**Background**

A national research agency is equipping university robotics laboratories by open tender. It needs a human-sized, five-finger robotic hand of the prosthetic kind, left-handed. The hand works on the laboratories' robot arms and is shown on a desk stand between sessions. About 1,000 a year are wanted.

**Goals**

- Eleven joints and six separately commanded movements: each of four fingers, the thumb's swing and the thumb's bend.
- A 15 N pinch between the thumb and the index or middle fingertip.
- On the arm, 20 kg carried by a handle hooked in four fingers, also with the hand level.
- The grip stays when the supply is cut.
- Every movement crosses its range within 1 s at its continuous load.
- A technician can swap a finger with hand tools, without soldering.

**Constraints**

- At most 180 mm from wrist to longest fingertip, and a palm at most 85 mm wide without the thumb.
- At most 608 g with wrist mount and stand.
- The arm's wrist is a socket of 40.08 mm bore, 20 mm deep, with four evenly spaced radial M3 screws 7.3 mm below its rim. Behind it there is room only for a cable.
- 24 V supply; RS-485 and CAN FD.
- No wires outside the hand. Use is indoors and dry.
- The stand's foot is at most 240 mm across, and the stand with its hand must not tip on a 10° slope.
- Works cost: 1,800 euros.
- The maker is a precision machine shop with small moulding presses. Its gear hobber cuts only spur and helical gears, and pockets deeper than 5 mm need a 4 mm cutter or larger.

The designer's answer:

## What the joints must hold

Two cases size the hand. In the pinch, 15 N acts 34.5 mm beyond a long finger's second joint, which lies up to 37 mm from the knuckle. One motor curls both joints, and the tip turns up to 1.3 times as fast as the base. The knuckle therefore needs 15 × (71.5 + 1.3 × 34.5) mm = 1.7 N m.

The handle puts 50 N on each finger, 10 mm beyond the second joint: 50 × (47 + 1.3 × 10) mm = 3.0 N m. This only has to be held, not moved. With the hand level and the fingers hooked, the handle lies about 95 mm from the wrist, so the wrist bears 200 N × 95 mm = 19 N m.

## Six motors and no forearm

| Choice | Option | Result |
|---|---|---|
| Motor place | Behind the wrist, with tendons | The arm leaves room only for a cable |
| | **In palm and thumb** | 12 mm motors fit upright at an 18.2 mm finger pitch |
| Reduction | Planetary head alone, with a brake | A 12 mm head stands 0.2 N m briefly; the pinch needs 1.7 |
| | Screw, nut and 8 mm crank | The crank's arc leaves the screw's line by 1.9 mm, so each finger needs an extra link and its pins |
| | **Small planetary head, then a worm** | 24:1 at the joint itself, and it should hold without power |
| Frame | Moulded PC-ABS | Yields near 55 MPa; the handle asks an estimated 190 or more |
| | **Milled 7075** | Yields near 500 MPa |

## One worm set for six joints

The cost aim rules out a drive tailored to each joint. All six share one worm, wheel, thrust bearing and pair of guides; motors, housings and pivot pins differ where they must.

The worm has module 0.6 and a 7 mm pitch diameter, so its lead angle is 4.9°. It locks while tan 4.9° = 0.086 stays below the flank friction, 0.09 / cos 20° = 0.096. That margin is thin. The price is an efficiency of 0.42, with 0.8 in the planetary head.

A wheel from the hobber would touch the worm only at points. The wheel is therefore turned with a throat that wraps the worm, and its nine gaps are cut one by one on a dividing head. Under the handle its flanks bear an estimated 690 MPa; hard-drawn bronze dents near 800.

The handle's thrust is 3.0 N m / 7.2 mm = 420 N, and the bearing takes 590 N at rest. A 1.5 mm spring pin holds the wheel 4 mm from the axis and shears at 1.45 kN × 4 mm = 5.8 N m, before the teeth yield.

| Axis | Needs in the pinch | Gives briefly | Gives continuously |
|---|---|---|---|
| Finger, 864:1 | 1.7 N m | 1.81 N m | 0.70 N m |
| Thumb bend, 792:1 | 1.2 N m | 1.31 N m | 0.51 N m |
| Thumb swing, 792:1 | none; the pinch acts in the plane of its axis | 0.80 N m | 0.38 N m |

The motors are to give the pinch briefly, then the worms are to hold it. The swing's 0.80 N m pushes sideways with 11 N at the thumb's pad, 74 mm out.

## Fingers that curl on one motor

A 2 × 2 mm steel rod runs from a dowel on the knuckle, 10 mm beyond its axis, to one on the tip link, on the palm side of the second axis. Gripping pulls it, so it cannot buckle. In the pinch it carries 15 N × 34.5 / 3.8 mm = 140 N. It is bowed to pass the wheel and the play spring. Closing the base by 81° curls the tip by about 100°.

The first link is thinnest where it clears the knuckle's dowel: two cheeks 4.2 mm deep, 3.45 mm wide at the palm face but only 1.95 mm behind, 13 mm³ in all. The handle and the rod's pull bend it there with 2.3 N m, about 180 MPa.

## A thumb on crossed forks

The carrier has a fork for the swing wheel and another, at right angles, for the bend wheel. Two slots, each ending 7.8 mm from its axis, and a 4.9 mm web put the axes 20.5 mm apart. The bending motor lies inside the thumb, and a stainless guard takes grip loads off its lead and rod.

A silicone bellows with five folds and a 0.9 mm skin hides the moving lead. Over the tip joint the skin is split, because one piece would have to stretch at the back as the tip curls.

## Palm, wrist and stand

Rails 11 mm deep run along the frame's edges past a window for the swing motor. Under the handle the frame is estimated to bend 1°, with 290 MPa at its worst corner. Two M3 bolts from below and two across, through buttresses on the flange, join it to the wrist. The flange is 7.5 mm thick at the arm's radial screws, which gives them thread.

The stand's post has the same 40.08 mm seat as the arm. Eight feet on a 68 mm radius support a 152 mm disc with 2 mm walls. At 208 mm and 2.5 mm the disc would weigh 64 g more, and hand and stand together would be 59 g too heavy.

## Materials and processes at 1,000 a year

| Pieces | Material | Process and what it asks |
|---|---|---|
| Frame, knuckles, links, thumb structure | 7075-T6 | Milled; deep corners of 2.1 mm radius or more |
| Wrist flange | 6061-T6 | Turned, then milled |
| Worms | 16MnCr5 | Turned, broached, case-hardened, polished |
| Wheels, bushes, guides | Phosphor bronze | Turned; wheels gashed gap by gap |
| Coupling rods | 301 spring steel | Laser-cut flat, eyes reamed |
| Pivot pins | 303 stainless | Turned |
| Palm cover, back shell | PC-ABS | Injection moulded; 1.5 mm walls, drafted |
| Stand | ABS | Injection moulded; post seat bored afterwards; the disc's clamping force must be checked against the maker's small presses |
| Finger pads; sleeves and bellows | NBR; silicone | Compression moulded |

Gearmotors with encoders, thrust bearings, dowels and screws are bought.

## Boards and leads

A round board in the flange carries fuse, reverse-polarity diode and surge clamp. The main board carries controller, six motor bridges and both bus transceivers. At their limits the motors take 4 × 0.52 + 0.41 + 0.25 = 2.7 A.

One six-wire lead runs to each motor. The thumb's has a slack loop inside the bellows, between a tie on the swing housing and a clip on the motor.

## Assembly and swapping a finger

Each finger is built and closed on its own knuckle. Main board, thumb, bellows and its ring go onto the frame, then flange and wrist board, then the fingers with two screws each. The back shell and the palm cover close the hand.

To swap a finger, the technician takes off cover and shell, unplugs one lead and undoes two screws.

## Against the brief

| Target | Verdict |
|---|---|
| Eleven joints, six commands | Met: 4 × 2 + 3 joints, six motors |
| 15 N pinch | Not shown: 1.7 of 1.81 N m and 1.2 of 1.31 N m assume a friction of 0.09, and at 0.11 both fall short; to be tested, and the current limits raised if need be, for which the heads have a tenth left |
| 20 kg on a handle | **Missed** until the sling below is settled; the hand holds by calculation if four fingers share evenly, but a wheel dents from about 1.3 times its share; the sharing is to be tested |
| Grip without power | To be tested, with vibration; below a friction of 0.08 the worm creeps and needs a smaller lead angle |
| Range within 1 s | At rated torque, before ramps: fingers 0.82 s and bend 0.55 s, or 0.88 and 0.60 s with windings 60 K warm, met; swing 0.89 s, but 0.99 s warm, not shown: its ramps must be worked out or its winding changed |
| Finger swap | Met: ten screws and one plug |
| 180 mm long, 85 mm wide | Met: 160 and 76 mm |
| 608 g | Not shown: about 595 g, plus 8 g of wires, is 603 g, but part tolerances can use up the last 5 g; the first hand must be weighed |
| Wrist socket | Met: 40 mm spigot, 16.8 mm long, screws 7.3 mm below the rim |
| 24 V, both buses | Met: 24 V motors, a transceiver for each bus |
| No outside wires | Met: motor leads stay inside palm and thumb |
| Stand within 240 mm, 10° slope | Met: 152 mm; the line between two feet lies 63 mm out, so even with all mass 250 mm up and 10 mm off the middle for the thumb's overhang, it tips near 12° |
| 1,800 euros | Not costed: bought parts and machining, with 54 wheel gaps a hand, must be priced before release; the shared worm set, one knuckle for four fingers and laser-cut rods serve it |

Weak spots remain. Two fingers must never carry the 20 kg: 6.0 N m each would shear the wheel pins. The stand is not for the handle load either. The bellows has only just enough skin for the full swing, and its folding is untested: it must first run the full swing, and gets deeper folds if it pulls taut. A slot opens behind the thumb's tip as it curls, and the finger joints are open, which dry indoor use allows.

One change is still open. The model that follows doesn't have it, and it holds up the release: a short safety sling from the handle to the arm must catch the 20 kg if a pin shears or a worm creeps. Its strength has to be worked out from its slack and from the jerk that the laboratories' arms can bear, and so has the place where it is tied to them. It limits how far the arm can turn the load.

design.py (build123d, millimetres) builds the pieces and their assembly, and ends with product, the parts list, where each made piece names the folder of its shop programs. Its other words: bodies: what moves as one, the first standing still; joins: how the copies of a body hold; joints: a tree, each at 0 in the pose drawn; flexible: thin and springy; stops: copies that meet at the end of a range; loops: pins that close a linkage; couples: gears, screws, belts and cables; springs: their two ends; order: each copy with the way it comes from, and how far; show: about six seconds of the product at work; along: threaded on before the wire is fixed; slings: cloth or cord fast to two bodies; carries: the load of its use; yearly: how many are made in a year; spec: the ratings, loads, sizes and flows of such a product; drives: what moves each axis; tools: tool points with their payload; harnesses: wires and cables with their ends, holds and runs, cut to length; tolerances: datums, sizes and fits that matter, by piece. Part 1 of 3:

FILE: design.py
"""Five-finger left hand with six worm drives and eleven joints, on its display stand."""
import math
from bisect import bisect
from collections import namedtuple
from functools import cache
from itertools import accumulate

from build123d import *


# ---- Stand
WRIST_Z = 190  # top of the wrist collar; the hand's heights count from here
STAND_TURN = 15
STAND_WALL = 2
DISC_R, DISC_RIM, DISC_TOP = 76, 16, 34
DISC_HOLE_R, DISC_RIBS, DISC_RIB = 22, 8, 1.2
DISC_NOTCH = (10, 54)  # width, outer radius
TIE_PEG, HOST_LEAD_D, LEAD_NOTCH = (1.5, 9), 3.9, 4.8  # the host's lead is tied to a peg and leaves through the back of the rim
RIM_Z, RUBBER_FOOT, FOOT_STEM, FEET_R = 1, (8, 3), (3.6, 5), 68  # a rubber foot under each rib keeps the rim off the table
POST_TOP = 188.8
POST_LINE = [(43, DISC_TOP), (31, 61), (24.3, 118), (23, POST_TOP)]  # radius and height: two arcs and a taper
POST_SOCKET, POST_CORED = (40.08, 13), 39.5  # the straight seat that lies on the spigot behind the four screws: diameter and length as bored, and its mouth as moulded
POST_BORE = [(39.8, DISC_TOP), (28.5, 60.5), (21.8, 118), (20.1, POST_TOP)]
POST_WINDOW, POST_SEAT_R = (22, 9.5), 23.15
POST_VENT, POST_VENT_AT = (10, 8.5), 40  # three-cornered openings beside the window
POST_PANEL, POST_PANEL_AT, POST_SEAM = (18, 52, 107), 168, (0.6, 0.2)  # width, foot and top of the panel on the thumb's side; its seam's width and depth
FOOT_SCREW_R, FOOT_SCREW_AT = 33, (0, 90, 180, 244, 296)

# ---- Wrist flange: 40 spigot with four radial M3
COLLAR_D, COLLAR_H = 45, 1.2
SPIGOT_D, FLANGE_H, SPIGOT_NOSE = 40, 18, (37.5, 3.5)  # its end tapers to this diameter over this length
RADIAL_Z, RADIAL_AT = -8.5, [STAND_TURN + 45 + 90 * k for k in range(4)]
FLANGE_BORE, FLANGE_DECK = 25, 4
BOARD_RECESS, BOARD_LEDGE = 35, -11
WRIST_BOARD_D, WRIST_BOARD_SCREWS = 34, [(-14.3, 0), (14.3, 0)]
WRIST_WINDOW, WRIST_LEAD_Y = (-8.3, 8.3, 6.4, 12.6), 9.2  # passes the wrist lead's plug
TENON, MORTISE, TENON_DEPTH, FRAME_BOLTS = 30, (36.5, 6.05), 1.5, [(-8, 3), (8, 3)]
BUTTRESS_D, BUTTRESS_H, BUTTRESS_X = 37, 11, 9  # two buttresses stand behind the frame, one each side of the wrist lead
CROSS_BOLTS, CROSS_SEAT, CROSS_SEAT_D = [(-13, 7), (13, 7)], 9.5, 6  # 20 kg on the level hand, 19 N m, pull 1.2 kN on each

# ---- Palm skin: height, half width, depth to the palm and to the back, fullness of each; the shells part at y = 0
PALM = [(0, 22, 20, 21, 2, 2), (4.5, 27.5, 21.5, 22, 2.2, 2.5), (10, 32.5, 22, 23.3, 2.4, 3.2), (18, 35.8, 20.5, 24.2, 2.7, 3.9),
        (28, 37, 15, 24.7, 3, 4.5), (38, 37.5, 9.5, 24.7, 3.6, 5), (50, 38, 7, 24.8, 4, 5.4), (62, 38, 6.5, 24.8, 4, 6),
        (70, 38, 5.5, 24.8, 4, 6), (74, 37.7, 4, 23.6, 4, 6), (76.5, 36.8, 2, 20.6, 4, 6)]
SHELL_WALL, DRAFT = 1.5, 1
TOP_TILT, TILT_FROM = 2, 62  # above this height the sections tip toward the little finger, the last one by this angle
RIB_PEAK_X, RIB_DROP = -4, (3.4, 5.4)  # the ribs arch; drop at the thumb's and the little finger's end
PALM_RIBS = [(59, -32, 34, 2.5, 1.2), (53, -32, 34, 2.5, 1.2), (47, -32, 34, 2.5, 1.2)]  # peak height, from x, to x, half width, rise
PALM_PANEL, PANEL_RISE = [(8, 33.4, 1), (20, 32, 2), (32.4, 29.8, 1), (32.4, 37.3, 1), (8, 41, 1)], 1.2  # the flat field under the ribs
PALM_SEAM_Z, PALM_SEAM_X = 65, 37
COVER_SCREWS = [(-18, 61), (17.7, 58.5), (30.4, 33.5), (4, 6)]
COVER_SEAT = 4.8  # from the frame to the screws' heads
NOTCH_W, NOTCH_DEPTH, NOTCH_RIM = 16, 9.5, (1.8, 0.45)  # the rim's width and rise
THUMB_OPENING = [(-45, -2, 0), (-13.2, 15, 14.7), (-6.8, 28.7, 11), (-15, 20, 20), (-33, 28, 5.5), (-45, 24, 0)]  # round the bellows' root
SHELL_SCREWS, SHELL_THREAD_Y = [(-17.5, 46), (17.5, 46)], 9.3
HEEL_SCREWS, HEEL_SEAT, HEEL_TAP = [(-21.5, 8.3), (21.5, 8.3)], 3.8, 6  # hold the back shell's lower end on the frame's rails, from outside
BUTTON_Z, BUTTON_D, BUTTON_SEAT, BUTTON_CROWN = 25, 7, 22, 2  # the crown lies 0.5 under the skin, so that brushing past doesn't press it

# ---- Palm frame and main board
FRAME_WEB, FRAME_T, FRAME_BAR, FRAME_RAIL = 3, 4.8, 6, 11  # under the board's parts, under the board, at foot and knuckles, along both edges
# The rails carry a handle's 20 kg past the window: the frame bends 1 degree, with 190 MPa of tension and 290 of compression at its worst corners
FOOT_H, FRAME_FIELD = 8, (-29.5, 29.5, 12, 56, 4.1)
FRAME_POCKETS = [(-24.3, 24.3, 19.6, 37.3), (-8, 7, 12.6, 24), (-9, 9, 33, 46)]
RAIL_LINE = [(19, -5, 0), (21.6, 9.5, -2.5), (25.4, 16.1, 4.1), (27.7, 26, 4.1), (28.2, 47, 4.1), (35.3, 50, -3), (45, 53, 0)]  # a rail's inner side passes buttress, board and motor
MOTOR_BED, WORM_BED = (27.6, 4.3, 1.5), (-20.3, 2.2, 0.6)  # hollows in the palm side for the swing drive: end, half width, depth
BOARD_Y, BOARD_T, BOARD_BOSS_D = 5.3, 1, 4
BOARD_HALF, BOARD_Z, BOARD_CORNER = 29.2, (12.5, 43), 2.5
BOARD_SCREWS, BOARD_REST_X = [(-17.3, 39.5), (17.3, 39.5), (-27, 27.6), (27, 27.6)], 19.3
FINGER_SOCKETS, SOCKET_Z = (-24.2, -14.3, 14.3, 24.2), 16.5
SWING_SOCKET, BEND_SOCKET = (9, 32), (-7.5, 32)
SWITCH, SWITCH_KEY, SWITCH_TRAVEL = (4.2, 3.2, 2.5), (2.2, 1.5), 0.2
BUTTON_PAD = (3, 1)  # foam 1 thick as squeezed: it takes up 0.4 either way without working the switch
BUTTON_STEM = BUTTON_SEAT - BOARD_Y - BOARD_T - SWITCH[2] - BUTTON_PAD[1]

# ---- Worm drive, the same in all six joints; x along the joint, y to the back, z along the worm
MODULE, TEETH, PRESSURE, BACKLASH = 0.6, 24, 20, 0.03
TOOTH_GAIN = 0.1  # the bronze teeth are this much thicker, the steel thread thinner
WORM_PITCH_D, WORM_D, WORM_HUB_D = 7, 8.1, 5.3
LEAD = math.pi * MODULE
LEAD_ANGLE = math.degrees(math.atan(MODULE / WORM_PITCH_D))  # under 5 degrees: it holds without power
WHEEL_PITCH_R = MODULE * TEETH / 2
CENTRES = WHEEL_PITCH_R + WORM_PITCH_D / 2
WHEEL_R, WHEEL_HUB_R, WHEEL_W, WHEEL_SLOT = 8, 5.7, 6, 6.1
THROAT_R, ROOT_CLEARANCE, ROOT_W = WORM_PITCH_D / 2 - MODULE, 0.15, 0.48  # the teeth wrap 95 degrees of the worm and touch it along lines
TOOTH_GAPS = [(k + 0.5) * 360 / TEETH for k in range(-7, 2)]  # the wheel is a sector
WHEEL_FLAT, CLOSED = 3, 83  # its flat lands on the knuckle's tongue when a finger has closed this far
DRIVE_PIN_D, DRIVE_PIN_R = 1.5, 4  # also the overload fuse: it shears at 1.45 kN, or 5.8 N m, before the teeth yield at 7.3
BUSH_BORE, BUSH_D, BUSH_L, BUSH_FLANGE_D, BUSH_FLANGE = 3, 4, 2, 5.3, 0.5
BUSH_PRESS = 0.02  # tight in its seat; its bore is as much over, for it closes
BUSH_RECESS_D, LEAD_IN = 5.4, 0.3
END_PLAY = 0.05
GUIDE_D, GUIDE_PITCH, GUIDE_SLOT, WORM_PLAY = 6, 0.5, (1, 0.7), 0.03  # the end guide is screwed down on the worm, then eased by this play
FLOOR, BRIDGE = (-11.5, -9), (4.5, 7)  # the two walls that guide the worm
BRIDGE_Y, FLOOR_BACK, EAR_R = (CENTRES - 3.8, CENTRES + 3.8), CENTRES + 7.1, 3.8
THRUST_D, THRUST_H, THRUST_RACE, THRUST_SEAT_D = 8, 3.5, 1, 6.8  # ball thrust bearing F3-8M, 590 N at rest; it stands on the thrust guide's flange
THRUST_Z = FLOOR[1] + BUSH_FLANGE
GUIDE_L = BRIDGE[1] - BRIDGE[0] + BUSH_FLANGE
WORM_Z = (THRUST_Z + THRUST_H, -4.4, BRIDGE[1] - GUIDE_L - WORM_PLAY)  # hub, start and end of the thread
SHAFT_D, SHAFT_FLAT, JOURNAL_D, JOURNAL_BORE = 2.97, 1, 1.97, 2
MOTOR_FLANGE, MOTOR_SCREW_PITCH = (8.4, 14.2, 3), 11.2
Motor = namedtuple("Motor", "name d length head brief ohms amps limit grams")  # length with head and encoder; the head's ratio and brief N m; lasting current, and the controller's limit
FINGER_MOTOR = Motor("Finger", 12, 40, 36, 0.2, 30, 0.2, 0.52, 22)
THUMB_MOTOR = Motor("Thumb", 10, 35, 33, 0.15, 39, 0.16, 0.41, 15)
SWING_MOTOR = Motor("Swing", 10, 31, 33, 0.15, 60, 0.12, 0.25, 13)
VOLTS, TORQUE_PER_AMP, HEAD_EFFICIENCY, WORM_EFFICIENCY = 24, 0.012, 0.8, 0.42  # at a friction of 0.09: thread 0.47, guides and thrust bearing 0.93, pivots 0.97
LEAD_BLOCK = (4.6, 2.2, 3)
CUTTER_R, WELL_R = 2.1, 3.1  # inside corners, and those of the knuckle's deep well
PIN_D, PIN_HEAD_D, PIN_HEAD, PIN_TAP = 2.97, 6, 0.8, 6
PIN_KEY, PIN_PILOT, PIN_SOCKET = 1.53, 1.5, 1.4  # socket for a 1.5 key
DOWEL_D, DOWEL_HOLE, DOWEL_BOSS, EYE_BORE = 2.5, 2.49, 2.8, 2.53  # the dowels are ground to size, not over it: they sit 0.004 to 0.01 tight, with 240 MPa round the hole at most, and run in the rods' eyes
KNUCKLE_DOWEL_L, STOP_DOWEL_L, TIP_DOWEL_L = 15.8, 17.8, 7.8  # the long ones fill both ears, with their chamfers outside

# ---- Fingers: knuckle axis, fan angle, first link, tip
Finger = namedtuple("Finger", "name x y z fan link tip")
PITCH = 18.2
TIPS = {"Long": 43, "Medium": 38, "Short": 33}
FINGERS = [Finger("Index", -1.5 * PITCH, 3.2, 76, -1.5, 32, "Long"), Finger("Middle", -0.5 * PITCH, 5, 80, 0, 37, "Long"),
           Finger("Ring", 0.5 * PITCH, 5, 78, 1, 35, "Medium"), Finger("Little", 1.5 * PITCH, 3.2, 72.5, 3, 29, "Short")]
FINGER_RANGE = 81
HUB_W, HUB_R = 10, 4.8
KNUCKLE_GAP = HUB_W + 2 * (BUSH_FLANGE + END_PLAY)
KNUCKLE_W = KNUCKLE_GAP + 2 * BUSH_L
TANG_Y, TANG_END, TANG_SCREWS = (-0.4, 3.4), -20, [(-4.2, -16.3), (4.2, -16.3)]
SILL_Y, SILL_TOP, TONGUE_W = (-5.9, -4.1), -5, 2.6  # the sill joins the knuckle's ears and carries the tongue
CAP_DEPTH, CAP_FOOT = 2.4, -7.2
CATCH_AT, CATCH_D = (CENTRES - 1.8, -1.5), 2.8  # a cap's two hooks snap into cross holes, where a pin frees them
HOOK_W, HOOK_T, HOOK_PLAY, BARB, BARB_W = 4, 1.05, 0.05, 0.4, 1.6
LINK_W, CHANNEL_W, CHANNEL_BACK = 13, 9.6, 5.1
LINK_BACK, LINK_ROUND, LINK_NECK = 6.7, 3, 13.2
CHANNEL_START, BACK_START, BACK_SHORT = 14.5, 17, 1.5
PAD_W, PAD_T, PAD_START, PAD_SHORT, PAD_NOTCH = 11.4, 1.7, 5.5, 9.8, (2.8, 6)
TIP_W, TIP_HUB_R = CHANNEL_W - 2 * (BUSH_FLANGE + END_PLAY), 4.2
ROD_BASE, ROD_TIP = (1, 10.1), (-5.4, 6.9)  # the rod's pins from the first and the second axis: 81 degrees curl the tip by about 100
ROD_T, ROD_W, ROD_EYE = 2, 2, 2
ROD_BOW = ((5, 1.2), (7.5, -1.1))  # distance from each pin and offset: round the wheel and past the spring
ROD_SLOT, SLOT_FLOOR, SLOT_ANGLE = 2.1, 2.75, 38
CLEVIS_W, CLEVIS_FLOOR, TIP_BUSH_L = 4.5, 3, 4.2  # room for the spring, whose arbor the two tip bushes are
SLEEVE_START, SLEEVE_CURL, SLEEVE_STRETCH = 6.2, 0.24, 0.06
SLEEVE = [(0, 0.04, 6.4, 5.5), (0.2, 0.12, 6.5, 5.4), (0.42, 0.28, 6.2, 4.8), (0.62, 0.54, 6.1, 4.8), (0.8, 0.8, 5.9, 4.4),
          (0.91, 0.93, 5.2, 3.6), (0.975, 0.99, 3.4, 2.2), (1, 1, 1, 0.6)]  # share of the length, share of the curl, half width, half depth
NAIL_L, HOOD_W, HOOD_START = 11, 8.2, 0  # the sleeve's back runs on as a hood over the second joint
# The spring gives 6 N mm open, more than the fingertip's weight asks, and 12 closed; it is soft and well preloaded, so that its music wire lasts
SPRING_WIRE, SPRING_R, SPRING_COILS, SPRING_PITCH, SPRING_LEGS, SPRING_PRELOAD = 0.45, 2.5, 8, 0.47, (4, 4.5), 110

# ---- Thumb
SWING_AT, SWING_REST, SWING_RANGE = (-16, -BRIDGE_Y[1], 21.4), 12, 90
SWING_LUG, SWING_SCREW_X, SWING_TAP, GUIDE_SPOT_D = (26, 3, 6), 10.4, 4.6, 8
TIE_LUG, TIE_LUG_TOP, TIE_EYE = (2, 7), 11.5, 2.2  # the bending motor's lead is tied to this lug
SWING_SCREWS = [(SWING_AT[0], SWING_AT[2] + s * SWING_SCREW_X) for s in (1, -1)]
CARRIER_L, CARRIER_FORK = 20.5, 7.8
HOME, HOME_AT = 2, 7.2  # each drive finds its zero on a dowel, this many degrees past open; the thumb's two lie this far along the carrier
THUMB_RISE, THUMB_RANGE = 39, 59
THUMB_L = math.sqrt(52 ** 2 - CENTRES ** 2)  # 52 between the axes; the tip's axis lies on the motor's
THUMB_CROOK, THUMB_PINCH = 25, 16  # the tip's lean when open, and how far along it the pinch bears
THUMB_BLADE_W, THUMB_CHEEK_R = 6, 7.2  # beyond this radius the tip link narrows to its blade
THUMB_KNEE, THUMB_HEAD = (-0.3, 10.2, 3), (17, 3.5)  # the bend in the blade's back: y, z, radius; its head: along the tip, radius
THUMB_THROAT = [(-3.1, 11.3), (-5.3, 8.7)]  # centres of the two hollows in which the sleeve's palm side lies when the tip is closed
THUMB_STOP, THUMB_SPUR, SPUR_LEAN = 61.5, 0.6, 12  # at this curl the blade's spur lands on the guard's tab; its reach over that, and its flank's lean there
THUMB_HUB_W, THUMB_BOSS_R = 11.6, 2.7
THUMB_GAP = THUMB_HUB_W + 2 * (BUSH_FLANGE + END_PLAY)
THUMB_BASE_W = THUMB_GAP + 2 * BUSH_L
THUMB_SHOULDER, THUMB_WEB, ROD_WAY = 13, (37, 47.5), (6.4, 3.2)
THUMB_CRANK, THUMB_ROD_T, THUMB_ROD_X, THUMB_EYE, THUMB_EYE_BORE = 4.7, 0.8, 5.04, 1.9, 2.4
CRANK_HOLE, CRANK_SHANK, CRANK_JOURNAL, CRANK_HEAD = 2, (2.01, 1.9), (2.37, 0.88), (3.2, 0.37)  # the rod's shoulder pins: their seat, then diameters and lengths
CRANK_ANGLE = 36  # both cranks lean so far toward the tip when open, so that the tip link stays clear of the encoder when closed
CRANK = (THUMB_CRANK * math.cos(math.radians(CRANK_ANGLE)), THUMB_CRANK * math.sin(math.radians(CRANK_ANGLE)))
THUMB_SEAM, RUBBER_WALL, BELLOWS_WALL = 22, 1.1, 0.9
THUMB_STRETCH, CUFF_LAP, CUFF_LIP = 0.5, 3, 1.2  # the cuff laps over the sleeve, and its lip lies behind the heads of the guard's screws
THUMB_SPLIT_R, THUMB_SPLIT = 12.5, 0.4  # the skin parts in a fine seam round the tip's axis, so that the tip curls without straining it
THUMB_NAIL = (8.1, 10)  # the nail's root: toward the back, and along the tip
BLADE_PLAY, SPUR_WAY_R, SLOT_LIP = 0.3, 8.5, 8.9  # the sleeve's room each side of the blade and round its spur, and how far along the tip its slot's blunt lips end
GUARD_T, GUARD_BEND_R, GUARD_TOP = 0.5, 1, 9.6  # the guard's sheet, and the width of its flat top inside
GUARD_Z, GUARD_RISE, GUARD_TILT, GUARD_SCREW_Z, GUARD_EAR_R = (18, 47.7), 8.4, 1.9, 16.1, 2.7  # its top clears the motor's axis by the rise, and sinks toward the tip
GUARD_L, GUARD_TAB = GUARD_Z[1] - GUARD_Z[0], (7, 1.3)  # its top runs on as a tab: width and length
GUARD_W, THUMB_ARM_W = THUMB_BASE_W, THUMB_BASE_W - 2 * GUARD_T
RING_T, RING_GAP, RING_PLAY, RING_BOSS, RING_SEAT = 2.7, 0.8, 0.3, (3.1, 0.7), (3.2, 0.8)  # the ring lands on the frame with the lip squeezed by 20%; its three bosses enter seats there
RING_SCREWS = [(-1.5, 2.8), (-1.5, 41.1), (-28.5, 40.6)]  # clear of the bellows, for a straight driver from the palm side
LIP_T, LIP_W, LIP_END, BEAD, NECK_R = 1, 3, -8, (1.5, 0.7), 10.3  # the bellows' lip turns outward and ends in a bead: width and height
THUMB_SHANK = [(THUMB_SEAM - CUFF_LAP, 10, 10.1, 3.2), (23, 10, 10.1, 3.2), (29, 9.9, 9.8, 3.2), (36, 9.9, 9.6, 3.2), (43, 10, 9.4, 3.2)]  # along the thumb, half width, half depth, fullness
THUMB_END = [(8, 0, 10, 8.9), (14, 0, 9.2, 8.4), (19, 0.5, 7.8, 7), (22.5, 1.4, 5.6, 4.8), (24.5, 2.2, 1.6, 1.3)]  # from the tip's axis, lean to the nail, half width, half depth
# Bellows: the point on the palm side and the one on the back side in plan, lowest and highest z, fullness
BELLOWS = [((3.5, 0), (-25.5, 0), 6.5, 38.5, 3), ((3.6, -6), (-25.6, -1.6), 6, 38.8, 3), ((3.6, -14), (-25.8, -2.9), 4, 39.5, 3),
           ((-1, -23.5), (-26.8, -3.8), 1.2, 39.3, 2.8), ((-10.5, -28), (-31.2, -3.7), 1, 38, 2.6), ((-17, -30), (-36, -3.9), 0.5, 37, 2.5),
           ((-23.5, -32), (-40.8, -4.2), -0.7, 36.2, 2.5), ((-30, -33.5), (-45.5, -4.6), -2, 35.6, 2.5), ((-36.5, -35), (-50.2, -5.4), -2.6, 35.2, 2.5)]
BELLOWS_CUFF = [(9.5, 12, 14, 16.5, -27, 2.6), (15.5, 11.9, 12.2, 13.3, -14, 2.9), (THUMB_SEAM, CENTRES, 10.9, 10.9, 0, 3.2)]  # along the thumb, centre y, half width, half depth, lean, fullness
FOLDS, FOLD_DEPTH, FOLD_FLANK = 5, (1.6, 2.6, 3.4), 70  # the folds run all round: their depth on the palm side, above and below, and on the back
CLIP_AT, CLIP_T, CLIP_WALL, CLIP_GRIP, CLIP_EYE, CLIP_MOUTH, LEAD_D = 7, 2, 0.9, 0.2, 6.3, 8.4, 1.9

MID_ON = (Align.CENTER, Align.CENTER, Align.MIN)
MID_UNDER = (Align.CENTER, Align.CENTER, Align.MAX)
CUT = Mode.SUBTRACT


# ---------------------------------------------------------------- sketch and loft helpers
def polar(r, degrees):
    return r * math.cos(math.radians(degrees)), r * math.sin(math.radians(degrees))


def belt(*circles):
    """The outline that runs anticlockwise round circles (u, v, r); r = 0 is a corner, a negative r a hollow."""
    spans = []
    for (u0, v0, r0), (u1, v1, r1) in zip(circles, circles[1:] + circles[:1]):
        way = math.atan2(v1 - v0, u1 - u0) - math.asin((r1 - r0) / math.hypot(u1 - u0, v1 - v0))
        out = Vector(math.sin(way), -math.cos(way))
        spans.append((Vector(u0, v0) + out * r0, Vector(u1, v1) + out * r1))
    edges = []
    for (a, b), (c, _) in zip(spans, spans[1:] + spans[:1]):
        edges.append(Edge.make_line(a, b))
        if (c - b).length > 1e-6:
            edges.append(Edge.make_tangent_arc(b, b - a, c))
    return Face(Wire(edges))


def plate(u0, u1, v0, v1, r=0.0):
    """A rectangle between its limits, with corner radius r."""
    return belt((u0 + r, v0 + r, r), (u1 - r, v0 + r, r), (u1 - r, v1 - r, r), (u0 + r, v1 - r, r))


def discs(d, *places):
    return Sketch([Pos(*p) * Face(Wire.make_circle(d / 2)) for p in places or [(0, 0)]])


def side(x=0.0):
    """Sketch plane (y, z); it extrudes toward +x."""
    return Plane.YZ.offset(x)


def front(y=0.0):
    """Sketch plane (x, z); it extrudes toward -y."""
    return Plane.XZ.offset(-y)


def blend(rows, t):
    """The row at place t (0 to the last index) on smooth curves that never overshoot the rows."""
    k = min(int(t), len(rows) - 2)
    t -= k

    def slope(i, j):
        a, b = rows[i][j] - rows[max(i - 1, 0)][j], rows[min(i + 1, len(rows) - 1)][j] - rows[i][j]
        return a + b if i in (0, len(rows) - 1) else 2 * a * b / (a + b) if a * b > 0 else 0

    return [(1 + 2 * t) * (1 - t) ** 2 * a + t * (1 - t) ** 2 * slope(k, j) + t * t * (3 - 2 * t) * b + t * t * (t - 1) * slope(k + 1, j)
            for j, (a, b) in enumerate(zip(rows[k], rows[k + 1]))]


def steps(rows, each):
    return [blend(rows, k / each) for k in range(each * (len(rows) - 1) + 1)]


def full(value, n):
    return math.copysign(abs(value) ** (2 / n), value)


def ring(centre, u, v, n=2.0, quartered=False):
    """An oval section with the half axes u and v; n = 2 is an ellipse, more is fuller."""
    turns = [2 * math.pi * (k + 0.5) / 16 for k in range(16)]
    points = [Vector(centre) + Vector(u) * full(math.cos(t), n) + Vector(v) * full(math.sin(t), n) for t in turns]
    line = Edge.make_spline(points, periodic=True, parameters=list(range(17)))
    return Face(Wire([line.trim(k / 4, (k + 1) / 4) for k in range(4)] if quartered else [line]))


# ---------------------------------------------------------------- stand
def disc_body(wall=0.0):
    """The disc's outside, or with a wall the room under it."""
    lean = DISC_RIM * math.tan(math.radians(2))
    with BuildPart() as body:
        revolve(Plane.XZ * belt((0, RIM_Z, 0), (DISC_R - wall, RIM_Z, 0), (DISC_R - wall - lean - 1, DISC_RIM - wall - 0.8, 1),
                                (POST_LINE[0][0] + 0.3, DISC_TOP - wall, 0), (0, DISC_TOP - wall, 0)), Axis.Z)
    return body.part


RIB_ANGLES = [(k + 0.5) * 360 / DISC_RIBS for k in range(DISC_RIBS)]
FEET = [(*polar(FEET_R, a), RUBBER_FOOT[1]) for a in RIB_ANGLES]


def lead_notch():
    r = LEAD_NOTCH / 2
    with BuildPart() as notch:
        extrude(front(DISC_R + 2) * belt((-r - 0.2, 0, 0), (r + 0.2, 0, 0), (0, r, r)), 7)
    return notch.part


def make_stand_disc():
    room = disc_body(STAND_WALL / 2)
    with BuildPart() as ribs:
        for a in RIB_ANGLES:
            rib = belt((-0.45, 9, 0), (0.45, 9, 0), (DISC_RIB / 2, DISC_TOP, 0), (-DISC_RIB / 2, DISC_TOP, 0))
            extrude(Rot(0, 0, a) * (side(FOOT_SCREW_R + 5) * rib), DISC_R)
        Cone(DISC_R + 10, FOOT_SCREW_R + 4, DISC_TOP - STAND_WALL - 2, align=MID_ON, mode=CUT)
        with Locations(*FEET):  # the feet's bosses end in the sloping wall
            Cone(2.95, 3.2, DISC_RIM + 2, align=MID_ON)
        add(room, mode=Mode.INTERSECT)
    with BuildPart() as disc:
        add(disc_body())
        add(disc_body(STAND_WALL), mode=CUT)
        add(ribs.part)
        with Locations(*FEET):
            Cone(FOOT_STEM[0] / 2, FOOT_STEM[0] / 2 - 0.12, DISC_RIM - 3, align=MID_ON, mode=CUT)
        add(lead_notch(), mode=CUT)
        pilot = POST_BORE[0][0] - 0.2  # centres the post's foot
        revolve(Rot(0, 0, -20) * (Plane.XZ * belt((pilot - 2.2, DISC_TOP, 0), (pilot, DISC_TOP, 0), (pilot - 1, DISC_TOP + 1.2, 0), (pilot - 2.1, DISC_TOP + 1.2, 0))), Axis.Z, 220)
        with Locations((0, DISC_HOLE_R + TIE_PEG[0] + 0.2, DISC_TOP)):
            Cone(TIE_PEG[0], TIE_PEG[0] - 0.2, TIE_PEG[1], align=MID_ON)
        extrude(discs(2 * DISC_HOLE_R), DISC_TOP + 2, mode=CUT)
        extrude(plate(-DISC_NOTCH[0] / 2, DISC_NOTCH[0] / 2, -DISC_NOTCH[1], 0, 1), DISC_TOP + 2, mode=CUT)
        extrude(plate(-POST_WINDOW[0] / 2 + 0.5, POST_WINDOW[0] / 2 - 0.5, -POST_BORE[0][0] - 1, 0, 1), DISC_TOP + 2, mode=CUT)
        extrude(discs(3.2, *[polar(FOOT_SCREW_R, a) for a in FOOT_SCREW_AT]), DISC_TOP + 2, mode=CUT)
    return disc.part


def post_body(line):
    with BuildPart() as body:
        with BuildSketch(Plane.XZ):
            with BuildLine():
                taper = Line(line[3], line[2])
                waist = TangentArc(line[2], line[1], tangent=taper % 1)
                TangentArc(line[1], line[0], tangent=waist % 1)
                Polyline(line[-1], (0, POST_TOP), (0, DISC_TOP), line[0])
            make_face()
        revolve(axis=Axis.Z)
    return body.part


def post_seam():
    """The seam round the panel on the post's side."""
    (wide, foot, top), (gap, deep) = POST_PANEL, POST_SEAM
    outer, inner = (plate(k - wide / 2, wide / 2 - k, foot + k, top - k, wide / 2 - 1 - k) for k in (0, gap))
    with BuildPart() as seam:
        extrude(Rot(0, 0, POST_PANEL_AT) * (side() * (outer - inner)), POST_LINE[0][0])
        add(post_body([(r - deep, z) for r, z in POST_LINE]), mode=CUT)
    return seam.part


def make_stand_post(drilled=True):
    with BuildPart() as bosses:
        with Locations(*[(*polar(FOOT_SCREW_R, a), DISC_TOP) for a in FOOT_SCREW_AT]):
            Cone(2.9, 3.3, 28, align=MID_ON)
        add(post_body([(r - 1, z) for r, z in POST_LINE]), mode=Mode.INTERSECT)
    (bore, long), rim = POST_SOCKET, Plane.XY.offset(POST_TOP)
    with BuildPart() as seat:
        extrude(rim * discs(bore + 2), -long)
        with Locations(rim):
            if drilled:
                Cylinder(bore / 2, long, align=MID_UNDER, mode=CUT)
            else:
                Cone(POST_CORED / 2 + long / 100, POST_CORED / 2, long, align=MID_UNDER, mode=CUT)
    with BuildPart() as post:
        add(post_body(POST_LINE))
        add(post_seam(), mode=CUT)
        add(post_body(POST_BORE), mode=CUT)
        add([bosses.part, seat.part])
        with Locations(*[(*polar(FOOT_SCREW_R, a), DISC_TOP) for a in FOOT_SCREW_AT]):
            Cone(1.2, 1.05, 13, align=MID_ON, mode=CUT)
        half, top = POST_WINDOW[0] / 2, DISC_TOP + POST_WINDOW[1]
        extrude(front(-20) * belt((-half - 0.2, DISC_TOP - 1, 0), (half + 0.2, DISC_TOP - 1, 0), (half - 0.8, top - 0.6, 0.6), (0.8 - half, top - 0.6, 0.6)), 30, mode=CUT)
        for s in (1, -1):
            corners = [(-0.3 * s, DISC_TOP - 1, 0), (s * POST_VENT[0], DISC_TOP - 1, 0), (s, DISC_TOP + POST_VENT[1] - 1, 0.8)]
            extrude(Rot(0, 0, s * POST_VENT_AT) * (front(-28) * belt(*corners[::s])), 20, mode=CUT)
        for a in RADIAL_AT if drilled else ():
            extrude(Rot(0, 0, a - STAND_TURN) * (side(15) * discs(3.4, (0, WRIST_Z + RADIAL_Z))), 15, mode=CUT)
    return post.part


# ---------------------------------------------------------------- wrist and frame
def buttress_sides():
    return plate(BUTTRESS_X, COLLAR_D, FRAME_BAR, COLLAR_D) + plate(-COLLAR_D, -BUTTRESS_X, FRAME_BAR, COLLAR_D)


def mortise():
    r = MORTISE[1] / 2
    return belt(*[(s * (MORTISE[0] / 2 - r), FRAME_BAR - r, r) for s in (1, -1)])


def make_wrist_flange():
    with BuildPart() as buttresses:
        Cylinder(BUTTRESS_D / 2, BUTTRESS_H, align=MID_ON)
        extrude(buttress_sides(), BUTTRESS_H, mode=Mode.INTERSECT)
        extrude(front() * discs(3.4, *CROSS_BOLTS), -CROSS_SEAT, mode=CUT)
        extrude(front(CROSS_SEAT) * discs(CROSS_SEAT_D, *CROSS_BOLTS), -10, mode=CUT)
    with BuildPart() as flange:
        with BuildSketch(Plane.XZ):
            Polygon((0, 0), (0, -FLANGE_DECK), (FLANGE_BORE / 2, -FLANGE_DECK), (FLANGE_BORE / 2, BOARD_LEDGE), (BOARD_RECESS / 2, BOARD_LEDGE),
                    (BOARD_RECESS / 2, -FLANGE_H), (SPIGOT_NOSE[0] / 2, -FLANGE_H), (SPIGOT_D / 2, SPIGOT_NOSE[1] - FLANGE_H), (SPIGOT_D / 2, -COLLAR_H),
                    (COLLAR_D / 2, -COLLAR_H), (COLLAR_D / 2, 0), align=None)
        revolve(axis=Axis.Z)
        add(buttresses.part)
        extrude(mortise(), -TENON_DEPTH, mode=CUT)
        extrude(plate(*WRIST_WINDOW, CUTTER_R), BOARD_LEDGE, mode=CUT)
        extrude(discs(3.4, *FRAME_BOLTS), -FLANGE_DECK, mode=CUT)
        extrude(Plane.XY.offset(BOARD_LEDGE) * discs(2, *WRIST_BOARD_SCREWS), 6, mode=CUT)
        for a in RADIAL_AT:
            extrude(Rot(0, 0, a) * (side(10) * discs(3, (0, RADIAL_Z))), 12, mode=CUT)
            extrude(Rot(0, 0, a + 45) * (side(SPIGOT_D / 2 - 3) * discs(2, (0, RADIAL_Z))), 4, mode=CUT)
    return flange.part


def on_frame(f):
    """Where a finger's module lies in the frame's sketch plane."""
    return Pos(f.x, f.z) * Rot(0, 0, -f.fan)


def frame_outline():
    r = CUTTER_R
    edge = [(TENON / 2, -TENON_DEPTH, 0), (TENON / 2 + r, 0, -r), (17.5, 10, 7), (20.6, 18.6, 12), (23.8, 25, 10), (31.7, 36, 3)]
    return belt(*edge, (33.2, 58, 1.5), (19.5, 62.6, -r), (15.5, 63.4, 1.5), (-12, 65.4, 1.5), (-20, 65.6, -r), (-33.2, 61.5, 1.5), *[(-x, z, k) for x, z, k in edge[::-1]])


def between_rails():
    return belt(*RAIL_LINE, (45, 80, 0), (-45, 80, 0), *[(-x, z, r) for x, z, r in RAIL_LINE[::-1]])


def board_bosses():
    """What the board lies on: a boss under each screw, the outer two grown out of the rails, and two rests under the fingers' sockets."""
    (x, z), r = BOARD_SCREWS[-1], BOARD_BOSS_D / 2
    ledges = [belt((s * a, b, r), (s * (a + da), b + db, r)) for s in (1, -1) for a, b, da, db in ((x, z, r + 0.6, 0), (BOARD_REST_X, FRAME_FIELD[2], 0, -1))]
    return discs(BOARD_BOSS_D, *BOARD_SCREWS[:2]) + ledges


def frame_window():
    """Room for the swing motor's flange, and for the thumb's two plugs."""
    r, low, high = CUTTER_R, SWING_AT[2] - 5, SWING_AT[2] + 7
    return belt((-10 + r, low + r, r), (-r, low + r, r), (2, high - 2, -2), (14.4 - r, high + r, r), (14.4 - r, 36 - r, r), (-12.7 + r, 36 - r, r), (-12.7 + r, high + r, r))


def drive_bed(end, half, depth):
    return plate(*sorted((end, -5)), SWING_AT[2] - half, SWING_AT[2] + half, CUTTER_R)


def frame_groove(f):
    """The groove that clocks a finger's knuckle; the outer two are open to the edge."""
    half = KNUCKLE_W / 2 + 0.04
    return on_frame(f) * plate(-half - 6 * (f is FINGERS[0]), half + 6 * (f is FINGERS[-1]), TANG_END - CUTTER_R, 0, CUTTER_R)


def make_palm_frame():
    with BuildPart() as frame:
        extrude(front() * frame_outline(), -FRAME_RAIL)
        extrude(front(FRAME_BAR) * between_rails(), -FRAME_RAIL, mode=CUT)
        extrude(front(FRAME_T) * plate(*FRAME_FIELD), -FRAME_RAIL, mode=CUT)
        extrude(front(FRAME_T) * board_bosses(), FRAME_T - BOARD_Y)
        for pocket in FRAME_POCKETS:
            extrude(front(FRAME_WEB) * plate(*pocket, CUTTER_R), -FRAME_BAR, mode=CUT)
        for bed in (MOTOR_BED, WORM_BED):
            extrude(front() * drive_bed(*bed), -bed[2], mode=CUT)
        extrude(front() * frame_window(), -FRAME_BAR, mode=CUT)
        for f in FINGERS:
            extrude(front(f.y + TANG_Y[0]) * frame_groove(f), -FRAME_RAIL, mode=CUT)
            extrude(front() * (on_frame(f) * discs(2.2, *TANG_SCREWS)), -FRAME_BAR, mode=CUT)
        extrude(front() * discs(1.6, *COVER_SCREWS, *BOARD_SCREWS, *RING_SCREWS), -FRAME_BAR, mode=CUT)
        extrude(front(FRAME_RAIL) * discs(1.6, *HEEL_SCREWS), HEEL_TAP, mode=CUT)
        extrude(front() * discs(RING_SEAT[0], *RING_SCREWS), -RING_SEAT[1], mode=CUT)
        extrude(front() * discs(3, *CROSS_BOLTS), -FRAME_BAR, mode=CUT)
        extrude(front() * discs(2.4, *SHELL_SCREWS), -FRAME_BAR, mode=CUT)
        extrude(front() * discs(2, *SWING_SCREWS), -SWING_TAP, mode=CUT)
        extrude(Plane.XY.offset(-TENON_DEPTH) * discs(3, *FRAME_BOLTS), FOOT_H, mode=CUT)
    return frame.part


def main_board_outline():
    (z0, z1), x, c = BOARD_Z, BOARD_HALF, BOARD_CORNER
    return [(-x + c, z0), (x - c, z0), (x, z0 + c), (x, z1), (-x, z1), (-x, z0 + c)]


def make_main_board():
    with BuildPart() as board:
        with BuildSketch():
            Polygon(*main_board_outline(), align=None)
            with Locations(*BOARD_SCREWS):
                Circle(1.8 / 2, mode=CUT)
        extrude(amount=BOARD_T)
    return board.part


def make_wrist_board():
    with BuildPart() as board:
        with BuildSketch():
            Circle(WRIST_BOARD_D / 2)
            with Locations(*WRIST_BOARD_SCREWS):
                Circle(2.2 / 2, mode=CUT)
        extrude(amount=BOARD_T)
    return board.part


# ---------------------------------------------------------------- palm shells
def palm_section(z, half, depth, n, way, past):
    """Half a section of the palm, toward the back (way 1) or the palm (-1), drafted from the parting."""
    lean = depth * math.tan(math.radians(DRAFT)) * (1 if way > 0 else 2)
    turns = [k * math.pi / 400 for k in range(401)]
    rise = [full(math.sin(t), n) if 0 < k < 400 else 0 for k, t in enumerate(turns)]
    fall = math.tan(math.radians(TOP_TILT)) * max(z - TILT_FROM, 0) / (PALM[-1][0] - TILT_FROM)
    fine = [Vector(x := (half - lean * r) * full(math.cos(t), n), way * depth * r, z - fall * (x + PALM[-1][1])) for t, r in zip(turns, rise)]
    run = [0, *accumulate(math.hypot((b.X - a.X) / half, (b.Y - a.Y) / depth) for a, b in zip(fine, fine[1:]))]
    spots = [(bisect(run, s := run[-1] * k / 20) - 1, s) for k in range(1, 20)]
    points = [fine[0], *(fine[i] + (fine[i + 1] - fine[i]) * ((s - run[i]) / (run[i + 1] - run[i])) for i, s in spots), fine[-1]]
    ends = [Vector(-lean, s * way * depth, fall * lean) * (run[-1] / 20) for s in (1, -1)]
    corners = [fine[-1], *([p - Vector(0, way * past, 0) for p in (fine[-1], fine[0])] if past else []), fine[0]]
    return Face(Wire([Edge.make_spline(points, ends, parameters=list(range(21)), scale=False), *map(Edge.make_line, corners, corners[1:])]))


@cache
def palm_body(way, wall=0.0):
    """One half of the palm's skin, or with a wall the room inside it."""
    rows = [(r[0], r[1], r[3 if way > 0 else 2], r[5 if way > 0 else 4]) for r in steps(PALM, 2)]
    if wall:
        near = [(rows[max(k - 1, 0)], rows[min(k + 1, len(rows) - 1)]) for k in range(len(rows))]
        rows = [(r[0], *(r[j] - wall * math.hypot(1, (b[j] - a[j]) / (b[0] - a[0])) for j in (1, 2)), r[3]) for r, (a, b) in zip(rows, near)]
        rows = [(rows[0][0] - 0.3, *rows[0][1:]), *rows[1:-2], (PALM[-1][0] - wall, rows[-3][1] - 0.2, rows[-3][2] - 0.9, rows[-1][3])]
    with BuildPart() as body:
        loft([palm_section(*r, way, bool(wall)) for r in rows])
        if not wall:
            add(palm_ends(), mode=Mode.INTERSECT)
    return body.part


def palm_ends():
    """What lies between the shells' two drafted end faces."""
    low, high, lean = PALM[0][0] + 0.05, PALM[-1][0] - 0.05, 40 * math.tan(math.radians(DRAFT))
    with BuildPart() as ends:
        extrude(side() * belt((0, low, 0), (40, low + lean, 0), (40, high + 5, 0), (-40, high + 5, 0), (-40, low + lean, 0)), 60, both=True)
        top = Pos(-PALM[-1][1], 0, high) * Rot(0, TOP_TILT, 0)
        extrude(top * (side() * belt((0, 0, 0), (41, -lean, 0), (41, 20, 0), (-41, 20, 0), (-41, -lean, 0))), 110, both=True, mode=CUT)
    return ends.part


def palm_y(x, z):
    """How far forward the cover's face lies at x, z."""
    _, half, depth, _, n, _ = min(palm_rows(), key=lambda r: abs(r[0] - z))
    return -depth * (1 - (abs(x) / (half - 0.2)) ** n) ** (1 / n)


@cache
def palm_rows():
    return steps(PALM, 200)


def arch(x):
    """How far a rib has dropped from its peak at x."""
    drop, span = (RIB_DROP[0], 30) if x < RIB_PEAK_X else (RIB_DROP[1], 38)
    t = abs(x - RIB_PEAK_X) / span
    return drop * 1.3 * t * t / (0.3 + t * t)


def palm_rib(peak, x0, x1, half, rise, sunk=0.15, fade=True):
    """A rounded bead that follows the cover's face and sinks into it at both ends."""
    sections = []
    for k in range(21):
        x = x0 + (x1 - x0) * (1 - math.cos(math.pi * k / 20)) / 2
        z = peak - arch(x)
        along = Vector(0, palm_y(x, z + 1) - palm_y(x, z - 1), 2).normalized()
        inward = Vector(0, along.Z, -along.Y)
        size = 0.35 + 0.65 * math.sin(math.pi / 2 * min(k, 20 - k, 3) / 3) if fade else 1
        sections.append(ring(Vector(x, palm_y(x, z), z) + inward * (sunk + 0.7 * (1 - size)), along * half * size, inward * (rise + sunk) * size, 2.4))
    with BuildPart() as rib:
        loft(sections)
    return rib.part


def palm_field(outline, rise):
    """A field that stands out of the cover's face."""
    with BuildPart() as field:
        add(Pos(0, -rise, 0) * palm_body(-1))
        extrude(front() * outline, 25, taper=DRAFT, mode=Mode.INTERSECT)
    return field.part


def notch_rim(f):
    half, low = NOTCH_W / 2, -NOTCH_DEPTH - NOTCH_RIM[0]
    return on_frame(f) * belt((4.5 - half, low + 5.4, 5.4), (half - 4.5, low + 5.4, 5.4))


@cache
def cover_skin():
    """The palm cover before it is hollowed."""
    with BuildPart() as skin:
        add(palm_body(-1))
        for rib in PALM_RIBS:
            add(palm_rib(*rib))
        add(palm_field(belt(*PALM_PANEL), PANEL_RISE))
        for f in FINGERS:
            add(palm_field(notch_rim(f), NOTCH_RIM[1]))
        add(palm_rib(PALM_SEAM_Z, -PALM_SEAM_X, PALM_SEAM_X, 0.35, 0.4, -0.05, False), mode=CUT)
        for x, z in COVER_SCREWS:
            with Locations(front(-COVER_SEAT) * Pos(x, z)):
                Cone(1.8, 2.15, 20, align=MID_ON, mode=CUT)
    return skin.part


@cache
def cover_hollows():
    """The room behind the cover, less its bosses, and the openings for fingers and thumb."""
    with BuildPart() as room:
        add(palm_body(-1, SHELL_WALL))
        for x, z in COVER_SCREWS:
            with Locations(front() * Pos(x, z)):
                Cone(2.7, 3.2, 25, align=MID_ON, mode=CUT)
                Cone(1.1, 1, COVER_SEAT, align=MID_ON)
        for x in (-PITCH, 0, PITCH):  # ribs prop the tongues between the fingers on the frame
            extrude(Plane.XY.offset(PALM_SEAM_Z - 1.5) * belt((x - 0.7, -7, 0), (x + 0.7, -7, 0), (x + 0.55, 0, 0), (x - 0.55, 0, 0)), 15, mode=CUT)
    with BuildPart() as openings:
        for f in FINGERS:
            extrude(front(1) * (on_frame(f) * plate(-NOTCH_W / 2, NOTCH_W / 2, -NOTCH_DEPTH, 12, 4)), 12, taper=DRAFT)
        extrude(front(2) * belt(*THUMB_OPENING), 30)
        extrude(front(2) * plate(-40, -8, -2, 3.5, 1), 30)
    return room.part, openings.part


def make_palm_cover():
    with BuildPart() as cover:
        add(cover_skin())
        for hollow in cover_hollows():
            add(hollow, mode=CUT)
    return cover.part


@cache
def shell_skin():
    """The back shell before it is hollowed."""
    with BuildPart() as skin:
        add(palm_body(1))
        with Locations(*[Plane((x, FRAME_RAIL + HEEL_SEAT, z), z_dir=(0, 1, 0)) for x, z in HEEL_SCREWS]):
            Cone(1.8, 2.15, 20, align=MID_ON, mode=CUT)
    return skin.part

@cache
def shell_hollows():
    """The room inside the back shell, less its bosses and ribs, and the openings for knuckles and button."""
    with BuildPart() as room:
        add(palm_body(1, SHELL_WALL))
        with Locations(*[Plane((x, FRAME_T, z), z_dir=(0, 1, 0)) for x, z in SHELL_SCREWS]):  # a stepped core reaches down to the wall
            Cone(2.2, 2.5, 24, align=MID_ON, mode=CUT)
            Cone(1.25, 1.17, SHELL_THREAD_Y - FRAME_T, align=MID_ON)
            Cone(0.92, 0.76, 17.1, align=MID_ON)
        with Locations(*[Plane((x, FRAME_RAIL, z), z_dir=(0, 1, 0)) for x, z in HEEL_SCREWS]):
            Cone(2.7, 3.2, 25, align=MID_ON, mode=CUT)
            Cone(1.1, 1, HEEL_SEAT, align=MID_ON)
        for x in (SHELL_SCREWS[0][0], 0, SHELL_SCREWS[1][0]):
            extrude(Plane.XY.offset(33) * belt((x - 0.45, 20.4, 0), (x + 0.45, 20.4, 0), (x + 0.55, 26, 0), (x - 0.55, 26, 0)), 30, mode=CUT)
        extrude(front(BUTTON_SEAT) * discs(BUTTON_D + 3, (0, BUTTON_Z)), -5, mode=CUT)
    with BuildPart() as openings:
        for f in FINGERS:
            place = Pos(f.x, f.y, f.z) * Rot(0, f.fan, 0)
            half = NOTCH_W / 2
            extrude(place * (Plane.XY.offset(-NOTCH_DEPTH) * belt((-half - 0.2, -10, 0), (half + 0.2, -10, 0), (half - 4.1, FLOOR_BACK - 3.7, 4), (4.1 - half, FLOOR_BACK - 3.7, 4))), 20)
            extrude(place * (side() * plate(-10, PIN_HEAD_D / 2 + 0.5, -PIN_HEAD_D / 2 - 0.5, 12, 2)), KNUCKLE_W / 2 + PIN_HEAD + 0.2, both=True)
        extrude(side() * plate(-5, FINGERS[1].y + PIN_HEAD_D / 2 + 0.5, 70, 90), FINGERS[-1].x, both=True)
        extrude(front(BUTTON_SEAT - 1) * discs(BUTTON_D + 0.3, (0, BUTTON_Z)), -8)
    return room.part, openings.part


def make_back_shell():
    with BuildPart() as shell:
        add(shell_skin())
        for hollow in shell_hollows():
            add(hollow, mode=CUT)
    return shell.part


def make_button():  # the stem presses the switch and guides the lamp's light
    r = BUTTON_D / 2
    with BuildPart() as button:
        revolve(Plane.XZ * belt((0, -BUTTON_STEM, 0), (1.2, -BUTTON_STEM, 0), (1.5, -1, 0), (r + 1, -1, 0), (r + 1, 0, 0), (r, 0, 0), (r - 0.6, BUTTON_CROWN - 0.6, 0.5), (0, BUTTON_CROWN, 0)), Axis.Z)
    return button.part


# ---------------------------------------------------------------- worm drive
def d_section(d, flat):
    """The motor shaft's section: 3 mm with a flat, 2.5 across."""
    with BuildSketch() as section:
        Circle(d / 2)
        with Locations((flat, 0)):
            Rectangle(d, d, align=(Align.MIN, Align.CENTER), mode=CUT)
    return section.sketch


def half_thread(r):
    """Half the thickness of the worm's thread at radius r, before its backlash comes off."""
    return (LEAD / 2 - TOOTH_GAIN) / 2 - (r - WORM_PITCH_D / 2) * math.tan(math.radians(PRESSURE))


def make_worm():
    root, out = WORM_PITCH_D / 2 - 1.25 * MODULE, WORM_D / 2 + 0.1
    half = lambda r: (LEAD + BACKLASH) / 2 - half_thread(r)
    gap = Plane.XZ * belt((root, -half(root), 0), (out, -half(out), 0), (out, half(out), 0), (root, half(root), 0))
    turn = Solid.sweep(gap, Wire([Edge.make_helix(LEAD, LEAD, WORM_PITCH_D / 2)]), is_frenet=True)
    with BuildPart() as worm:
        extrude(Plane.XY.offset(WORM_Z[1]) * discs(WORM_D), WORM_Z[2] - WORM_Z[1])
        for k in range(-3, 3):
            add(Pos(0, 0, k * LEAD) * Rot(0, 0, -90) * turn, mode=CUT)
        extrude(Plane.XY.offset(WORM_Z[0]) * discs(WORM_HUB_D), WORM_Z[1] - WORM_Z[0])
        extrude(d_section(BUSH_BORE, SHAFT_FLAT), 10, both=True, mode=CUT)
    return worm.part


def gap_flank(w, s):
    """One flank (s = 1 or -1) of the gap that the thread sweeps as the wheel rolls past, w off the wheel's middle; from root to rim."""
    crest, low = WORM_D / 2 + ROOT_CLEARANCE, max(abs(w), THROAT_R - MODULE)
    radii = [low + (crest - low) * k / 100 for k in range(101)]
    thread = [(CENTRES - math.sqrt(r * r - w * w), LEAD * math.asin(w / r) / math.tau + s * half_thread(r)) for r in radii]
    root, middle = thread[-1][0], LEAD * math.asin(w / crest) / math.tau / WHEEL_PITCH_R
    points = []
    for share in (0, 0.2, 0.45, 0.72, 1):
        r = root + (WHEEL_R + 0.1 - root) * share
        passing = [(x, y, way * math.sqrt(r * r - x * x)) for x, y in thread if x <= r for way in (1, -1)]
        turns = [middle + s * ROOT_W / 2 / r, *(math.atan2(at, x) - (at - y) / WHEEL_PITCH_R for x, y, at in passing)]
        points.append(Vector(*polar(r, math.degrees(s * max(s * t for t in turns))), w))
    return points


def gap_section(w):
    low, high = gap_flank(w, -1), gap_flank(w, 1)
    flanks = [Edge.make_spline(points, parameters=list(range(len(points)))) for points in (low, high[::-1])]
    return Face(Wire([flanks[0], Edge.make_line(low[-1], high[-1]), flanks[1], Edge.make_line(high[0], low[0])]))


def wheel_sector():
    """The hub, and the fan that carries the teeth."""
    low, high = TOOTH_GAPS[0], TOOTH_GAPS[-1]
    return belt((0, 0, WHEEL_HUB_R), *[(*polar(WHEEL_R + 1, low + 3 + (high - low - 6) * k / 4), 0) for k in range(5)])


def wheel_flat():
    return Rot(0, 0, -CLOSED) * plate(-15, 15, -15, -WHEEL_FLAT)


def make_worm_wheel():
    with BuildPart() as gap:
        loft([gap_section((WHEEL_W + 0.1) * k / 8) for k in range(-4, 5)])
    with BuildPart() as wheel:
        Cylinder(WHEEL_R, WHEEL_W, rotation=(0, 0, 180))
        Torus(CENTRES, THROAT_R, rotation=(0, 0, 180), mode=CUT)
        for a in TOOTH_GAPS:
            add(Rot(0, 0, a) * gap.part, mode=CUT)
        extrude(wheel_sector() - wheel_flat(), WHEEL_W, both=True, mode=Mode.INTERSECT)
        Hole(BUSH_BORE / 2)
        extrude(discs(DRIVE_PIN_D, (0, DRIVE_PIN_R)), WHEEL_W, both=True, mode=CUT)
    return wheel.part


MOTOR_SCREWS = [(0, CENTRES + s * MOTOR_SCREW_PITCH / 2) for s in (-1, 1)]
GEAR_CASE_BACK = [(FLOOR_BACK, FLOOR[0], 0), (FLOOR_BACK, FLOOR[1], 0), (BRIDGE_Y[1], FLOOR[1], 0), (BRIDGE_Y[1], BRIDGE[1], 0)]


def lead_ins(d, *planes):
    """The chamfers at the mouths of holes of diameter d; each plane looks out of its hole."""
    with BuildPart() as cones:
        with Locations(*planes):
            Cone(d / 2, d / 2 + LEAD_IN, LEAD_IN, align=MID_UNDER)
    return cones.part


def both_sides(x, y=0.0, z=0.0):
    return [Plane((s * x, y, z), z_dir=(s, 0, 0)) for s in (1, -1)]


def gear_case_cuts(gap):
    """What every drive's housing has cut from it: the worm's window, the seats of bushes and guides, and the holes for the motor's screws."""
    recesses = both_sides(gap / 2 + BUSH_L - BUSH_FLANGE)
    mouths = lead_ins(BUSH_D, *recesses, Plane((0, CENTRES, FLOOR[1])))
    with BuildPart() as cuts:
        extrude(front() * plate(-gap / 2, gap / 2, FLOOR[1], BRIDGE[0], CUTTER_R), -20)
        extrude(side() * discs(BUSH_D), gap, both=True)
        for recess in recesses:
            extrude(recess * discs(BUSH_RECESS_D), 1)
        extrude(discs(BUSH_D, (0, CENTRES)), FLOOR[0])
        add(mouths)
        extrude(discs(GUIDE_D, (0, CENTRES)), 12)
        extrude(Plane.XY.offset(FLOOR[0]) * discs(1.8, *MOTOR_SCREWS), 3)
        for s in (1, -1):  # the floor narrows to the motor's flange
            extrude(side(s * MOTOR_FLANGE[0] / 2) * plate(BRIDGE_Y[1], 22, FLOOR[0] - 1, -5), s * 10)
    return cuts.part


def open_fork(gap):
    return front(BRIDGE_Y[0]) * plate(-gap / 2, gap / 2, FLOOR[1], 15, CUTTER_R)


def knuckle_outline():
    r = CUTTER_R
    return belt((TANG_Y[0], TANG_END, 0), (TANG_Y[1], TANG_END, 0), (TANG_Y[1], FLOOR[0], 0), *GEAR_CASE_BACK, (6.6, BRIDGE[1] + r, -r), (*ROD_BASE, DOWEL_BOSS),
                (SILL_Y[0] + 1, -WHEEL_FLAT, 1), (SILL_Y[0] + 1.5, FLOOR[1] + 0.5, 1.5), (TANG_Y[0] - r, FLOOR[0] - 0.8, -r))


def knuckle_pockets():
    """The fork from above: outline and floor of the well behind the sill, the tongue's top, and the sill each side of the tongue."""
    half, out = KNUCKLE_GAP / 2, SILL_Y[0] - 5
    return [(plate(-half, half, SILL_Y[1], BRIDGE_Y[0], WELL_R), FLOOR[1]), (plate(-half, half, out, 2, CUTTER_R), -WHEEL_FLAT),
            (plate(TONGUE_W / 2, half, out, 2, CUTTER_R) + plate(-half, -TONGUE_W / 2, out, 2, CUTTER_R), SILL_TOP)]


def make_knuckle():
    with BuildPart() as knuckle:
        extrude(side() * knuckle_outline(), KNUCKLE_W / 2, both=True)
        for outline, floor in knuckle_pockets():
            extrude(Plane.XY.offset(floor) * outline, 25, mode=CUT)
        add(gear_case_cuts(KNUCKLE_GAP), mode=CUT)
        extrude(side() * (discs(DOWEL_HOLE, ROD_BASE) + discs(CATCH_D, CATCH_AT)), KNUCKLE_W, both=True, mode=CUT)
        extrude(front() * discs(2, *TANG_SCREWS), 5, both=True, mode=CUT)
    return knuckle.part


def cap_groove():
    with BuildPart() as groove:
        extrude(front(CENTRES + WORM_D / 2 + 0.85) * plate(-3.7, 3.7, FLOOR[1], BRIDGE[0], 0.5), 5)
    return groove.part


def cap_hook(gap, s):
    """One hook in plan: its barb has a ramp in front, and a square back that lies against the cross hole."""
    out, reach = gap / 2 - HOOK_PLAY, math.sqrt(CATCH_D ** 2 - BARB_W ** 2) / 2 - 0.02
    back, tip = CATCH_AT[0] + reach, CATCH_AT[0] - 0.3
    corners = [(out - HOOK_T - 0.06, BRIDGE_Y[1]), (out - HOOK_T, tip), (out - 0.03, tip), (out + BARB, back - 0.3), (out + BARB, back), (out, back), (out, BRIDGE_Y[1])]
    return belt(*[(s * x, y, 0) for x, y in corners[::s]])


def make_knuckle_cap(gap=KNUCKLE_GAP):  # closes the worm's window from behind
    (y, z), root = CATCH_AT, BRIDGE_Y[1]
    with BuildPart() as hooks:
        extrude(Plane.XY.offset(z) * (cap_hook(gap, 1) + cap_hook(gap, -1)), HOOK_W, both=True)
        taper = [(y - 1, BARB_W / 2 - 0.05), (y + CATCH_D / 2, BARB_W / 2), (root, HOOK_W / 2)]
        extrude(side() * belt(*[(u, z - v, 0) for u, v in taper], *[(u, z + v, 0) for u, v in taper[::-1]]), gap, both=True, mode=Mode.INTERSECT)
    with BuildPart() as cap:
        extrude(front(root) * plate(-gap / 2 - BUSH_L, gap / 2 + BUSH_L, CAP_FOOT, BRIDGE[1], 2.2), -CAP_DEPTH)
        fillet(cap.edges().group_by(Axis.Y)[-1], 2)
        extrude(front(root) * plate(0.1 - gap / 2, gap / 2 - 0.1, z + HOOK_W / 2 + 1, BRIDGE[0] - 1.6, 0.4), 1.2)  # two lugs keep it square in the window
        add(cap_groove(), mode=CUT)
        add(hooks.part)
    return cap.part


def make_thumb_cap():  # keeps the bellows off the worm
    return make_knuckle_cap(THUMB_GAP)


def home_stop(rest):
    """Where a dowel meets the carrier's side, clear of the wheel's teeth."""
    return tuple(Vector((HUB_W + DOWEL_D) / 2, HOME_AT).rotate(Axis.Z, rest - HOME))[:2]


SWING_STOP, BEND_STOP = home_stop(SWING_REST), home_stop(THUMB_RISE)
TIE_EYE_AT = ((KNUCKLE_W + TIE_EYE) / 2 + 0.4, sum(TIE_LUG) / 2)


def swing_housing_outline():
    return belt((-EAR_R, FLOOR[0], 0), *GEAR_CASE_BACK, (9.9, BRIDGE[1] + CUTTER_R, -CUTTER_R), (*SWING_STOP, DOWEL_BOSS), (0, 0, EAR_R))


def make_swing_housing():
    span, thick, wide = SWING_LUG
    with BuildPart() as housing:
        extrude(side() * swing_housing_outline(), KNUCKLE_W / 2, both=True)
        extrude(side() * plate(BRIDGE_Y[1] - thick, BRIDGE_Y[1], -wide / 2, wide / 2), span / 2, both=True)
        extrude(side() * plate(*TIE_LUG, *FLOOR), TIE_LUG_TOP)
        extrude(open_fork(KNUCKLE_GAP), 15, mode=CUT)
        add(gear_case_cuts(KNUCKLE_GAP), mode=CUT)
        extrude(Plane.XY.offset(BRIDGE[1]) * discs(GUIDE_SPOT_D, (0, CENTRES)), 6, mode=CUT)
        extrude(Plane.XY.offset(FLOOR[0]) * discs(TIE_EYE, TIE_EYE_AT), 3, mode=CUT)
        extrude(front() * discs(2.2, (SWING_SCREW_X, 0), (-SWING_SCREW_X, 0)), -15, mode=CUT)
        extrude(side() * discs(DOWEL_HOLE, SWING_STOP), KNUCKLE_W, both=True, mode=CUT)
    return housing.part


def make_bush(length=BUSH_L, flange=BUSH_FLANGE_D):  # pressed in with a straight ram
    with BuildPart() as bush:
        Cylinder((BUSH_D + BUSH_PRESS) / 2, length, align=MID_UNDER)
        chamfer(bush.edges().sort_by(Axis.Z)[0], 0.15)
        Cylinder(flange / 2, BUSH_FLANGE, align=MID_ON)
        Hole((BUSH_BORE + BUSH_PRESS) / 2)
    return bush.part
